**Kick-off: pull-string spinning top with launcher**

Our wooden toy range has no spinning top that a young child can start unaided. We want a wooden top with a hand-held launcher and a pull cord, for children from five, left- or right-handed. We expect to sell 20,000 a year.

**Play**
- A five-year-old pulls with about 5 N, reaches a hand speed of about 1.2 m/s and presses the launcher down with up to 5 N. That must bring the top to at least 2,000 rpm.
- The pull may be no longer than 250 mm.
- The cord must then come away by itself, and the launcher must be free after a straight lift of no more than 50 mm.
- The top should run alone for at least 20 seconds on a smooth floor, and be able to lean 40 degrees before anything but its tip touches.
- Once loaded, the toy must stay together when it is picked up by the launcher.
- The launcher has to suit a fist 55 mm wide.

**Size and mass**
- The loaded toy goes into our standard carton, 140 x 80 x 105 mm inside.
- The spinning part may weigh no more than 45 g, because it will hit toes and furniture.

**Safety and surroundings**
- EN 71-1 and EN 71-3 apply.
- Every joint must hold a straight pull of 90 N. The launcher's grip must also hold 90 N sideways anywhere along its length. A jammed cord may be jerked just as hard.
- Homes are dry in winter and humid in summer. The toy must work in both.

**Making it**
- This is a middle-priced toy. Cost matters, and hand work most of all.
- The maker is a wood-turning factory with a small routing section. It has no moulding or metalwork, and it uses stock drills and cutters. Assembly is by hand, without special skills.

---

## What a child's pull can give

The child's hand speed limits the top as much as the force does. At 2,000 rpm (209 rad/s) and 1.2 m/s, the cord may wind at a radius of 5.7 mm at most. So the cord needs a thin shaft.

I take an 8 mm shaft and a 1.5 mm cord, which gives a winding radius of 4.75 mm. At 1.2 m/s that is 253 rad/s, or 2,400 rpm. One turn takes 29.8 mm of cord, so seven turns make a pull of 209 mm.

The other load case is 90 N, from a jerk on a jammed cord or a pull on a joint.

## Where the cord winds

| Choice | Option | Result |
| --- | --- | --- |
| Winding place | On a 20 mm hub | Radius 10.75 mm: only 1,070 rpm at 1.2 m/s. Rejected |
| | **On the 8 mm shaft** | 2,400 rpm at the same hand speed |
| Bearings | One 36 mm bore below an open coil, the most that a 50 mm lift allows | The pull acts beyond the bore, so the bearing forces add up to 1.4 times the pull. The coil can also ride off the shaft's open end. Rejected |
| | **Two bores, with the coil in a window between them** | The bearing forces add up to the pull, and the coil is trapped |
| Cord's inner end | Fixed to the shaft | The top would stop or rewind the cord. Rejected |
| | **Tucked into a cross hole** | Held by the first turns, slips out after the last |
| Spindle | Dowel glued into a separate cone | One more joint, and the tip may run out of true. Rejected |
| | **One piece** | Seat, shoulder and shaft are turned together, but most of the rod becomes chips |

The launcher is therefore a small block with a window, two bearing bores in line and a handle at the side. The coil is 11 mm across and the bores are 9 mm, so a loaded top can't fall out while the coil stays tight on the shaft. Once the cord is gone, the plain shaft slides out. The window is open at front and back and the cross hole goes right through, so the cord can be wound and pulled either way.

## Enough turning force left after friction

A 5 N pull gives 5 x 4.75 = 24 N mm. With an estimated friction coefficient of 0.3, the bearings take 0.3 x 5 x 4 = 6 N mm. The launcher rests on the flat crown of a collar, at a mean radius of 5.4 mm. A 5 N push there costs another 8 N mm.

About 9.6 N mm remain. Over seven turns (44 rad) that is 0.42 J. With a spin inertia of 1.4e-5 kg m² the top reaches about 2,300 rpm. This is why the thrust face is kept small and close to the shaft. An older child's 10 N pull, without the push, leaves 10 x 4.75 - 0.3 x 10 x 4 = 35.5 N mm.

## A flywheel that is heavy enough but not too heavy

The disc is 70 mm across, 19 mm thick at the hub and thin at the rim. Its 43 cm³ of beech at 0.7 g/cm³ weigh 30 g; with spindle and collar the top comes to about 36 g. The same lens at 80 mm would bring it to more than 45 g and leave no gap in the carton.

A flat disc of equal mass would have about 30 % more inertia, but would be only 11 mm thick. I give that up for a 19 mm glue seat and for the lean: on the same shoulder, with its rim rounded to 2 mm, the flat disc would touch the floor at about 39 degrees.

The cone lifts the disc 26 mm off the floor, so the top leans about 45 degrees before the rim touches. A taller cone would let it lean further, but would also raise the speed at which it starts to wobble, which I estimate at 1,200 rpm.

## Shaft, bores and damp air

The 9 mm bores leave 1.0 mm of play on the shaft. Wood moves about 1.5 % across the grain in a year, or 0.12 mm on 8 mm, so the play outlasts both seasons and the varnish. Over the block's 34 mm this play tilts the shaft by less than 2 degrees.

A 90 N jerk at mid-window bends the shaft with 90 x 24.5 / 4 = 550 N mm. Where the 2.5 mm cross hole weakens it, that makes about 21 MPa. A 6 mm shaft would see about 67 MPa, which leaves little in hand for flaws in the wood.

## The handle's short socket

The handle can enter the block only as far as the window, which is 9.5 mm. Its tenon uses the whole wall. The block is 18 mm thick, so 4.5 mm of wood stays on each side of the 9 mm socket.

With 90 N sideways at the middle of the handle, the joint sees 90 x 36.25 = 3.3 N m. I estimate that it bears 3.7 N m: 1.3 from the wood at 10 MPa and 2.4 from the glue at 4 MPa. At the handle's end that is only about 55 N. A longer tenon would need a wider block. So before the toy goes on sale, the handle, its tenon and the block must become thicker instead, until the joint bears 90 x 67.75 = 6.1 N m in a test. The model below still has the 9 mm tenon.

How thick has to be worked out together with the balance and the cord's way out. A 14 mm socket with a 15 mm handle and a 28 mm block would bear an estimated 7.9 N m. But it would bring the loaded toy's centre of mass from about 1 mm to over 4 mm off the axis, and the deeper window would leave the cord fewer directions in which it runs free.

## Pieces and how they are made

Everything but the cord is beech, worked with stock drills and cutters.

| Piece | Process | What it asks of the shape |
| --- | --- | --- |
| Spindle | Turned from rod, cross-drilled in a jig, varnished | Seat, shoulder and shaft in one chucking; seat left bare for glue |
| Disc | Bored, turned on both faces and parted from rod, painted | Flat 20 mm lands at the hub; bore, faces and rim in one chucking, so that it runs true |
| Collar | Formed, drilled and parted from rod, varnished | Flat base; crown faced together with the bore |
| Block | Routed from planed strip, drilled in one jig, varnished | Window corners of 5.5 mm for the cutter; one 9 mm drill for bores and socket |
| Handle | Dowel, domed and tenoned on the lathe, varnished | Tenon 0.6 mm under the dowel, so that it cleans up all round |
| Toggle | Turned and parted from rod, step-drilled across, painted | Stepped hole that hides the knot |

The cord is bought: twisted nylon, 1.5 x 300 mm, breaking load 500 N, with a heat-sealed tip. White wood glue and a drop of cyanoacrylate for the knot are bought too.

## Assembly by hand

1. Glue the disc on the spindle, down to the cone's shoulder.
2. Glue the collar on, down to the disc.
3. Glue the handle into the block, up to its shoulder, and wipe the window clean.
4. Lower the launcher over the shaft onto the collar.
5. Thread the cord through the toggle, knot it and glue the knot in its pocket.
6. Tuck the tip into the spindle and wind the cord by turning the disc.

The stops set every position, so nobody has to measure.

## Check against the brief

| Target | Verdict |
| --- | --- |
| 2,000 rpm from a child's pull | To be tested: about 2,300 rpm by calculation with the full 5 N push, but only if the wrist keeps the launcher level. A push that tilts it loads the bearings and costs speed |
| Pull up to 250 mm | Met: 209 mm for the seven turns |
| Cord comes away by itself | To be tested |
| Lift up to 50 mm | Met: 42 mm |
| 20 seconds alone | To be tested |
| Lean of 40 degrees | Met: about 45 |
| Stays together when loaded | To be tested: the 11 mm coil can't pass the 9 mm bores, but only friction keeps it wound. If it loosens, the block needs a notch that grips the cord |
| Fist of 55 mm | Met: 63 mm of free handle, with about 20 mm for fingers above the disc |
| Left- and right-handed use | Met: the launcher works either way round |
| Carton 140 x 80 x 105 mm | Met: at most 123 x 70 x 94 mm, with the toggle beside the block |
| Top up to 45 g | Met: about 36 g |
| Joints, 90 N straight | Met by calculation between the wooden pieces: 0.34 MPa in the handle's glue, 0.6 in the collar's, 0.2 in the disc's, against the 4 MPa taken for glue. The cord's knot in the toggle is to be tested |
| Grip, 90 N sideways anywhere | **Missed** at the end: about 55 N there; 90 N holds at the middle |
| Cord jerked with 90 N | Shaft 21 MPa, against about 100 that clear beech bears in bending; the peak at the cross hole's edge isn't included, so a jerk test must confirm it. About 7 MPa under the knot, to be tested. The handle's joint sees at most 90 x 17 = 1.5 N m, wherever the fist grips, against an estimated 3.7 N m that it bears |
| EN 71-1 and EN 71-3 | To be tested |
| Dry and humid homes | Shaft met by calculation: 1.0 mm of play. Glued joints to be tested |
| Middle price, little hand work | Not costed: the machine and assembly minutes for each toy must be worked out before release |

Other weak spots:
- The coil is a tight fit. With the shaft centred, an even layer clears the window's corners by only 0.5 mm, and the play in the bores can use up most of that. Where turns ride over the cord's tucked lead, the end turns can brush a corner. So the window must grow before the toy is released, and the block with it, to keep the tenon's length.
- The one-piece spindle wastes about three quarters of its rod.
- The block needs two router set-ups.
- If the cord is pulled at less than about 30 degrees to the handle's line, it rubs on the window's side and the top loses speed. The window's edges, so far only broken by 0.3 mm, need a larger rounding there, and the speed must then be measured at such angles.

design.py (build123d, millimetres) builds the pieces and their assembly, and ends with product, the parts list, where each made piece names the folder of its shop programs. Its other words: bodies: what moves as one, the first standing still; joins: how the copies of a body hold; joints: a tree, each at 0 in the pose drawn; after: joints that move first; holds_by: the pair that keeps a setting, or hand, or load; stops: copies that meet at the end of a range; couples: gears, screws, belts and cables; cables: drawn only; order: each copy with the way it comes from, and how far; show: about six seconds of the product at work; stands: false if it is held, hung or bolted down; comes_out: pulls right out; spins: how it spins; yearly: how many are made in a year; spec: the ratings, loads, sizes and flows of such a product.

FILE: design.py
"""Wooden pull-string spinning top with its launcher."""
from math import asin, cos, degrees, pi, radians, sin, tan

from build123d import *


WOOD = "beech"
GLUE_PLAY = 0.1  # off each glued shaft
BREAK = 0.3  # broken edges and lead-ins

# Spindle: ball tip, cone, glue seat and running shaft in one piece
TOP_H = 94
TIP_R = 3.5
CONE_H = 26
CONE_ANGLE = 17  # a side
HUB_D = 20  # the cone's shoulder and the disc's flat lands
SHAFT_D = 8
SHAFT_END_R = 3.5
SEAT_D = 8.5  # the bore of disc and collar
SEAT_LEAD = 1
CORD_HOLE_D = 2.5  # across the spindle
CORD_SINK_D = 3.5  # at both mouths in the spindle

# Disc: the flywheel
DISC_D = 70
DISC_T = 19
LENS_R = 90  # both faces alike
RIM_T = 3  # before it is rounded
RIM_R = 2
SEAT_SINK_D = 9.5  # clears the corner at the cone's shoulder and takes spare glue

# Collar: its crown is the thrust face
COLLAR_D = 20
COLLAR_H = 7
COLLAR_FOOT_R = 1.5
COLLAR_DOME_R = 5.8

# Block
BLOCK_W = 34
BLOCK_T = 18  # twice the socket, so that its cheeks don't split
BLOCK_R = 7.5
EDGE_R = 1
WINDOW_W = 15
WINDOW_R = 5.5
BEARING_D = 9
BEARING_SINK_D = 9.6  # leads the spindle in
SOCKET_D = 9  # for the handle, right through the side wall

# Handle: a 3/8 inch dowel with a shouldered tenon
HANDLE_D = 9.5
HANDLE_FREE = 63
HANDLE_END_R = 3.5

# Toggle
TOGGLE_D = 21
TOGGLE_T = 10
TOGGLE_HOLE_D = 2.5  # passes the cord's sealed tip and stops the knot
TOGGLE_SINK_D = 5
POCKET_D = 6  # counterbore for a hand-tied knot, kept bare for its glue
POCKET_L = 8
DRILL_POINT = 118  # the counterbore's floor

# Cord: twisted nylon
CORD_D = 1.5
CORD_L = 300
KNOT_D = 4.8
KNOT_SINK = 0.7  # drawn into the counterbore's conical floor
TURNS = 7

COLLAR_Z = CONE_H + DISC_T
BLOCK_Z = COLLAR_Z + COLLAR_H
WINDOW_Z = BLOCK_Z + BLOCK_W / 2
TENON_L = (BLOCK_W - WINDOW_W) / 2  # the whole wall: it ends flush in the window
HANDLE_L = TENON_L + HANDLE_FREE
SEAT_TOP = BLOCK_Z - 0.5  # the seat ends inside the collar, clear of the block
TAPER_TOP = TIP_R + (HUB_D / 2 - TIP_R / cos(radians(CONE_ANGLE))) / tan(radians(CONE_ANGLE))
COIL_R = (SHAFT_D + CORD_D) / 2
COIL_H = TURNS * CORD_D  # centred in the window, clear of its corners
TURN_L = 2 * pi * COIL_R  # cord that one turn of the top pays out
FLOOR_Y = POCKET_L - TOGGLE_D / 2
KNOT_Y = FLOOR_Y + KNOT_SINK


def make_spindle():
    seat, shaft = (SEAT_D - GLUE_PLAY) / 2, SHAFT_D / 2
    with BuildPart() as spindle:
        with BuildSketch(Plane.XZ) as half:
            with BuildLine():
                tip = CenterArc((0, TIP_R), TIP_R, -90, 90 - CONE_ANGLE)
                Polyline(tip @ 1, (HUB_D / 2, TAPER_TOP), (HUB_D / 2, CONE_H), (seat, CONE_H), (seat, SEAT_TOP - SEAT_LEAD),
                         (shaft, SEAT_TOP), (shaft, TOP_H), (0, TOP_H), tip @ 0)
            make_face()
            fillet(half.vertices().group_by(Axis.Y)[-1].sort_by(Axis.X)[-1], SHAFT_END_R)
        revolve(axis=Axis.Z)
        with Locations(*[Plane((0, side * shaft, WINDOW_Z), z_dir=(0, side, 0)) for side in (1, -1)]):
            CounterSinkHole(CORD_HOLE_D / 2, CORD_SINK_D / 2, counter_sink_angle=90)
    return spindle.part


def make_disc():
    with BuildPart() as disc:
        with BuildSketch(Plane.XZ) as half:
            with BuildLine():
                hub = Polyline((HUB_D / 2, 0), (0, 0), (0, DISC_T), (HUB_D / 2, DISC_T))
                rim = Line((DISC_D / 2, (DISC_T + RIM_T) / 2), (DISC_D / 2, (DISC_T - RIM_T) / 2))
                RadiusArc(hub @ 1, rim @ 0, LENS_R)
                RadiusArc(rim @ 1, hub @ 0, LENS_R)
            make_face()
            fillet(half.vertices().group_by(Axis.X)[-1], RIM_R)
        revolve(axis=Axis.Z)
        with Locations(Plane((0, 0, 0), z_dir=(0, 0, -1))):
            CounterSinkHole(SEAT_D / 2, SEAT_SINK_D / 2, counter_sink_angle=90)
    return disc.part


def make_collar():
    with BuildPart() as collar:
        with BuildSketch(Plane.XZ):
            with BuildLine():
                foot = CenterArc((COLLAR_D / 2 - COLLAR_FOOT_R, COLLAR_FOOT_R), COLLAR_FOOT_R, -90, 90)
                dome = JernArc(foot @ 1, foot % 1, COLLAR_DOME_R, degrees(asin((COLLAR_H - COLLAR_FOOT_R) / COLLAR_DOME_R)))
                Polyline(dome @ 1, (0, COLLAR_H), (0, 0), foot @ 0)
            make_face()
        revolve(axis=Axis.Z)
        Hole(SEAT_D / 2)
    return collar.part


def make_block():
    with BuildPart() as block:
        with BuildSketch(Plane.XZ):
            RectangleRounded(BLOCK_W, BLOCK_W, BLOCK_R)
            RectangleRounded(WINDOW_W, WINDOW_W, WINDOW_R, mode=Mode.SUBTRACT)
        extrude(amount=BLOCK_T / 2, both=True)
        fillet([edge for face in block.faces().filter_by(Axis.Y) for edge in face.outer_wire().edges()], EDGE_R)
        chamfer([edge for face in block.faces().filter_by(Axis.Y) for edge in face.inner_wires()[0].edges()], BREAK)
        with Locations(*[Plane((0, 0, side * BLOCK_W / 2), z_dir=(0, 0, side)) for side in (1, -1)]):
            CounterSinkHole(BEARING_D / 2, BEARING_SINK_D / 2, counter_sink_angle=90)
        with Locations(block.faces().sort_by(Axis.X)[0]):
            Hole(SOCKET_D / 2, BLOCK_W / 2)
    return block.part


def make_handle():
    with BuildPart() as handle:
        with BuildSketch():
            Circle((SOCKET_D - GLUE_PLAY) / 2)
        extrude(amount=TENON_L)
        with BuildSketch(Plane.XY.offset(TENON_L)):
            Circle(HANDLE_D / 2)
        extrude(amount=HANDLE_FREE)
        fillet(handle.edges().sort_by(Axis.Z)[-1], HANDLE_END_R)
        chamfer(handle.edges().sort_by(Axis.Z)[0], BREAK)
    return handle.part


def make_toggle():
    with BuildPart() as toggle:
        with BuildSketch():
            Circle(TOGGLE_D / 2)
        extrude(amount=TOGGLE_T / 2, both=True)
        fillet(toggle.edges().filter_by(GeomType.CIRCLE), BREAK)
        with Locations(Plane((0, TOGGLE_D / 2, 0), z_dir=(0, 1, 0))):
            CounterSinkHole(TOGGLE_HOLE_D / 2, TOGGLE_SINK_D / 2, counter_sink_angle=90)
        with Locations(Plane.XZ.offset(TOGGLE_D / 2)):
            Hole(POCKET_D / 2, POCKET_L)
        with Locations(Plane.XZ.offset(-FLOOR_Y)):
            Cone(0, POCKET_D / 2, POCKET_D / 2 / tan(radians(DRILL_POINT / 2)), align=(Align.CENTER, Align.CENTER, Align.MAX), mode=Mode.SUBTRACT)
    return toggle.part


def make_cord_knot():
    """The stopper knot at the cord's end; it bears on the counterbore's floor, and a drop of cyanoacrylate keeps it there."""
    with BuildPart() as knot:
        with BuildSketch(Plane.XZ):
            Circle(KNOT_D / 2)
        extrude(amount=2 * CORD_D)
        fillet(knot.edges().filter_by(GeomType.CIRCLE), CORD_D / 2)
    return knot.part


TOGGLE_AT = Pos(31, 10, 55.5) * Rot(Z=-16) * Rot(X=102) * Rot(Z=42)

if __name__ == "__main__":
    assembly = Compound(children=[
        Location((0, 0, 0)) * make_spindle(),  # Spindle-1
        Location((0, 0, CONE_H)) * make_disc(),  # Disc-1
        Location((0, 0, COLLAR_Z)) * make_collar(),  # Collar-1
        Location((0, 0, WINDOW_Z)) * make_block(),  # Block-1
        Location((TENON_L - BLOCK_W / 2, 0, WINDOW_Z), (0, -90, 0)) * make_handle(),  # Handle-1
        TOGGLE_AT * make_toggle(),  # Toggle-1
        TOGGLE_AT * Location((0, KNOT_Y, 0)) * make_cord_knot(),  # Cord knot-1
    ])


def in_toggle(y):
    return (TOGGLE_AT * Pos(Y=y)).position


# The cord's stiff tip is tucked into the spindle's cross hole. The cord lies down the shaft, is wound clockwise
# over itself, which traps it, leaves by the window's back, and ends at the knot in the toggle.
COIL = Pos(Z=WINDOW_Z - COIL_H / 2) * Rot(Z=90) * Helix(CORD_D, COIL_H, COIL_R, lefthand=True)
INTO_TOGGLE = in_toggle(0) - in_toggle(1)
CORD = [
    ["top", [0, 0, WINDOW_Z], [0, 1, 0]],
    ["launcher", [0, COIL_R, WINDOW_Z - CORD_D / 2], [0, 0.5, -1]],
    *[["launcher", COIL @ (k / (4 * TURNS)), COIL % (k / (4 * TURNS))] for k in range(4 * TURNS + 1)],
    ["launcher", [WINDOW_R, (BLOCK_T + CORD_D) / 2, WINDOW_Z + WINDOW_W / 4], [1, 0.3, -0.3]],
    ["toggle", in_toggle(TOGGLE_D / 2), INTO_TOGGLE],
    ["toggle", in_toggle(KNOT_Y), INTO_TOGGLE],
]
PULL_ANGLE = 45  # backward, so that the cord runs clear of the window's edge
PULL_WAY = [cos(radians(PULL_ANGLE)), sin(radians(PULL_ANGLE)), 0]
RUN_ON = 4  # turns that the top coasts while the hand follows through
TORQUE = 35  # N mm that a 10 N pull leaves after the bearings' friction; it gives about 4,400 rpm
TOY_PULL = 90  # newtons that a toy's joints must bear
LIFT = TOP_H - BLOCK_Z + 2  # the block is clear of the spindle


def pulled(turns):
    return {"pull": turns * TURN_L, "spin": turns * 360}


product = {
    "name": "Wooden pull-string spinning top",
    "yearly": 20000,
    "pieces": {
        "Spindle": {"folder": "spindle", "material": WOOD, "finish": "beech"},
        "Disc": {"folder": "disc", "material": WOOD, "finish": "#62c2c0 paint"},
        "Collar": {"folder": "collar", "material": WOOD, "finish": "beech"},
        "Block": {"folder": "block", "material": WOOD, "finish": "beech"},
        "Handle": {"folder": "handle", "material": WOOD, "finish": "beech"},
        "Toggle": {"folder": "toggle", "material": WOOD, "finish": "#3f9035 paint"},
        "Cord knot": {"bought": f"twisted nylon cord {CORD_D} x {CORD_L}, breaking load 500 N, knotted, tip heat-sealed",
                      "material": "nylon", "finish": "white nylon", "grams": 0.4},
    },
    "bodies": {
        "top": ["Spindle-1", "Disc-1", "Collar-1"],
        "launcher": ["Block-1", "Handle-1"],
        "toggle": ["Toggle-1", "Cord knot-1"],
    },
    "joins": [
        ["Disc-1", "Spindle-1", "glue"],
        ["Collar-1", "Spindle-1", "glue"],
        ["Handle-1", "Block-1", "glue"],
        ["Cord knot-1", "Toggle-1", "glue"],
    ],
    "joints": [
        # The block rests on the collar; the coil keeps the spindle in it until the cord is pulled off.
        {"name": "launch", "type": "turn-slide", "on": "top", "moves": "launcher", "at": [0, 0, WINDOW_Z], "axis": [0, 0, 1],
         "range": [0, LIFT], "after": {"pull": TURNS * TURN_L}, "comes_out": True, "holds_by": "hand"},
        # Nothing guides the toggle: the hand draws it away in any direction that the window allows
        {"name": "pull", "type": "slide", "on": "launcher", "moves": "toggle", "at": in_toggle(0), "axis": PULL_WAY,
         "range": [0, (TURNS + RUN_ON) * TURN_L], "comes_out": True, "holds_by": "hand"},
    ],
    "stops": [{"joint": "launch.slide", "at": 0, "between": ["Block-1", "Collar-1"]}],
    "couples": [{"follows": "launch.turn", "drive": "pull", "ratio": 360 / TURN_L, "cable": True}],
    "spins": {"axis": [0, 0, -1], "at": [0, 0, 0]},
    "cables": [{"d": CORD_D, "finish": "white nylon", "through": CORD}],
    "order": [
        {"put": ["Spindle-1"]},
        {"put": ["Disc-1"], "from": [0, 0, 1], "travel": 75},
        {"put": ["Collar-1"], "from": [0, 0, 1], "travel": 55},
        {"group": "launcher", "steps": [{"put": ["Block-1"]}, {"put": ["Handle-1"], "from": [-1, 0, 0], "travel": 15}]},
        {"put": ["@launcher"], "from": [0, 0, 1], "travel": 50},
        {"group": "pull", "steps": [{"put": ["Toggle-1"]}, {"put": ["Cord knot-1"], "from": INTO_TOGGLE, "travel": 12}]},
        # The cord's tip is then tucked into the spindle and wound on by turning the disc
        {"put": ["@pull"], "from": PULL_WAY, "travel": 30},
    ],
    "show": [
        {"move": pulled(1), "seconds": 1, "steady": True},
        {"move": pulled(TURNS), "seconds": 2.5, "steady": True},
        {"move": {**pulled(TURNS + RUN_ON / 2), "launch.slide": LIFT}, "seconds": 1, "steady": True},
        {"move": pulled(TURNS + RUN_ON), "seconds": 1.5, "steady": True},
    ],
    "stands": False,
    "spec": {
        "size": [None, DISC_D, TOP_H],
        "work": [{"drive": "pull", "by": "hand", "out": "launch.turn", "travel": TURNS * 360, "newtons": TORQUE}],
        "loads": [
            {"on": "Handle-1", "newtons": TOY_PULL, "way": [-1, 0, 0]},
            {"on": "Handle-1", "newtons": TOY_PULL, "way": [0, 0, -1], "at": [-(BLOCK_W + HANDLE_FREE) / 2, 0, WINDOW_Z]},
            {"on": "Spindle-1", "newtons": TOY_PULL, "way": PULL_WAY, "at": [0, 0, WINDOW_Z]},
            {"on": "Toggle-1", "newtons": TOY_PULL, "way": PULL_WAY},
        ],
    },
}
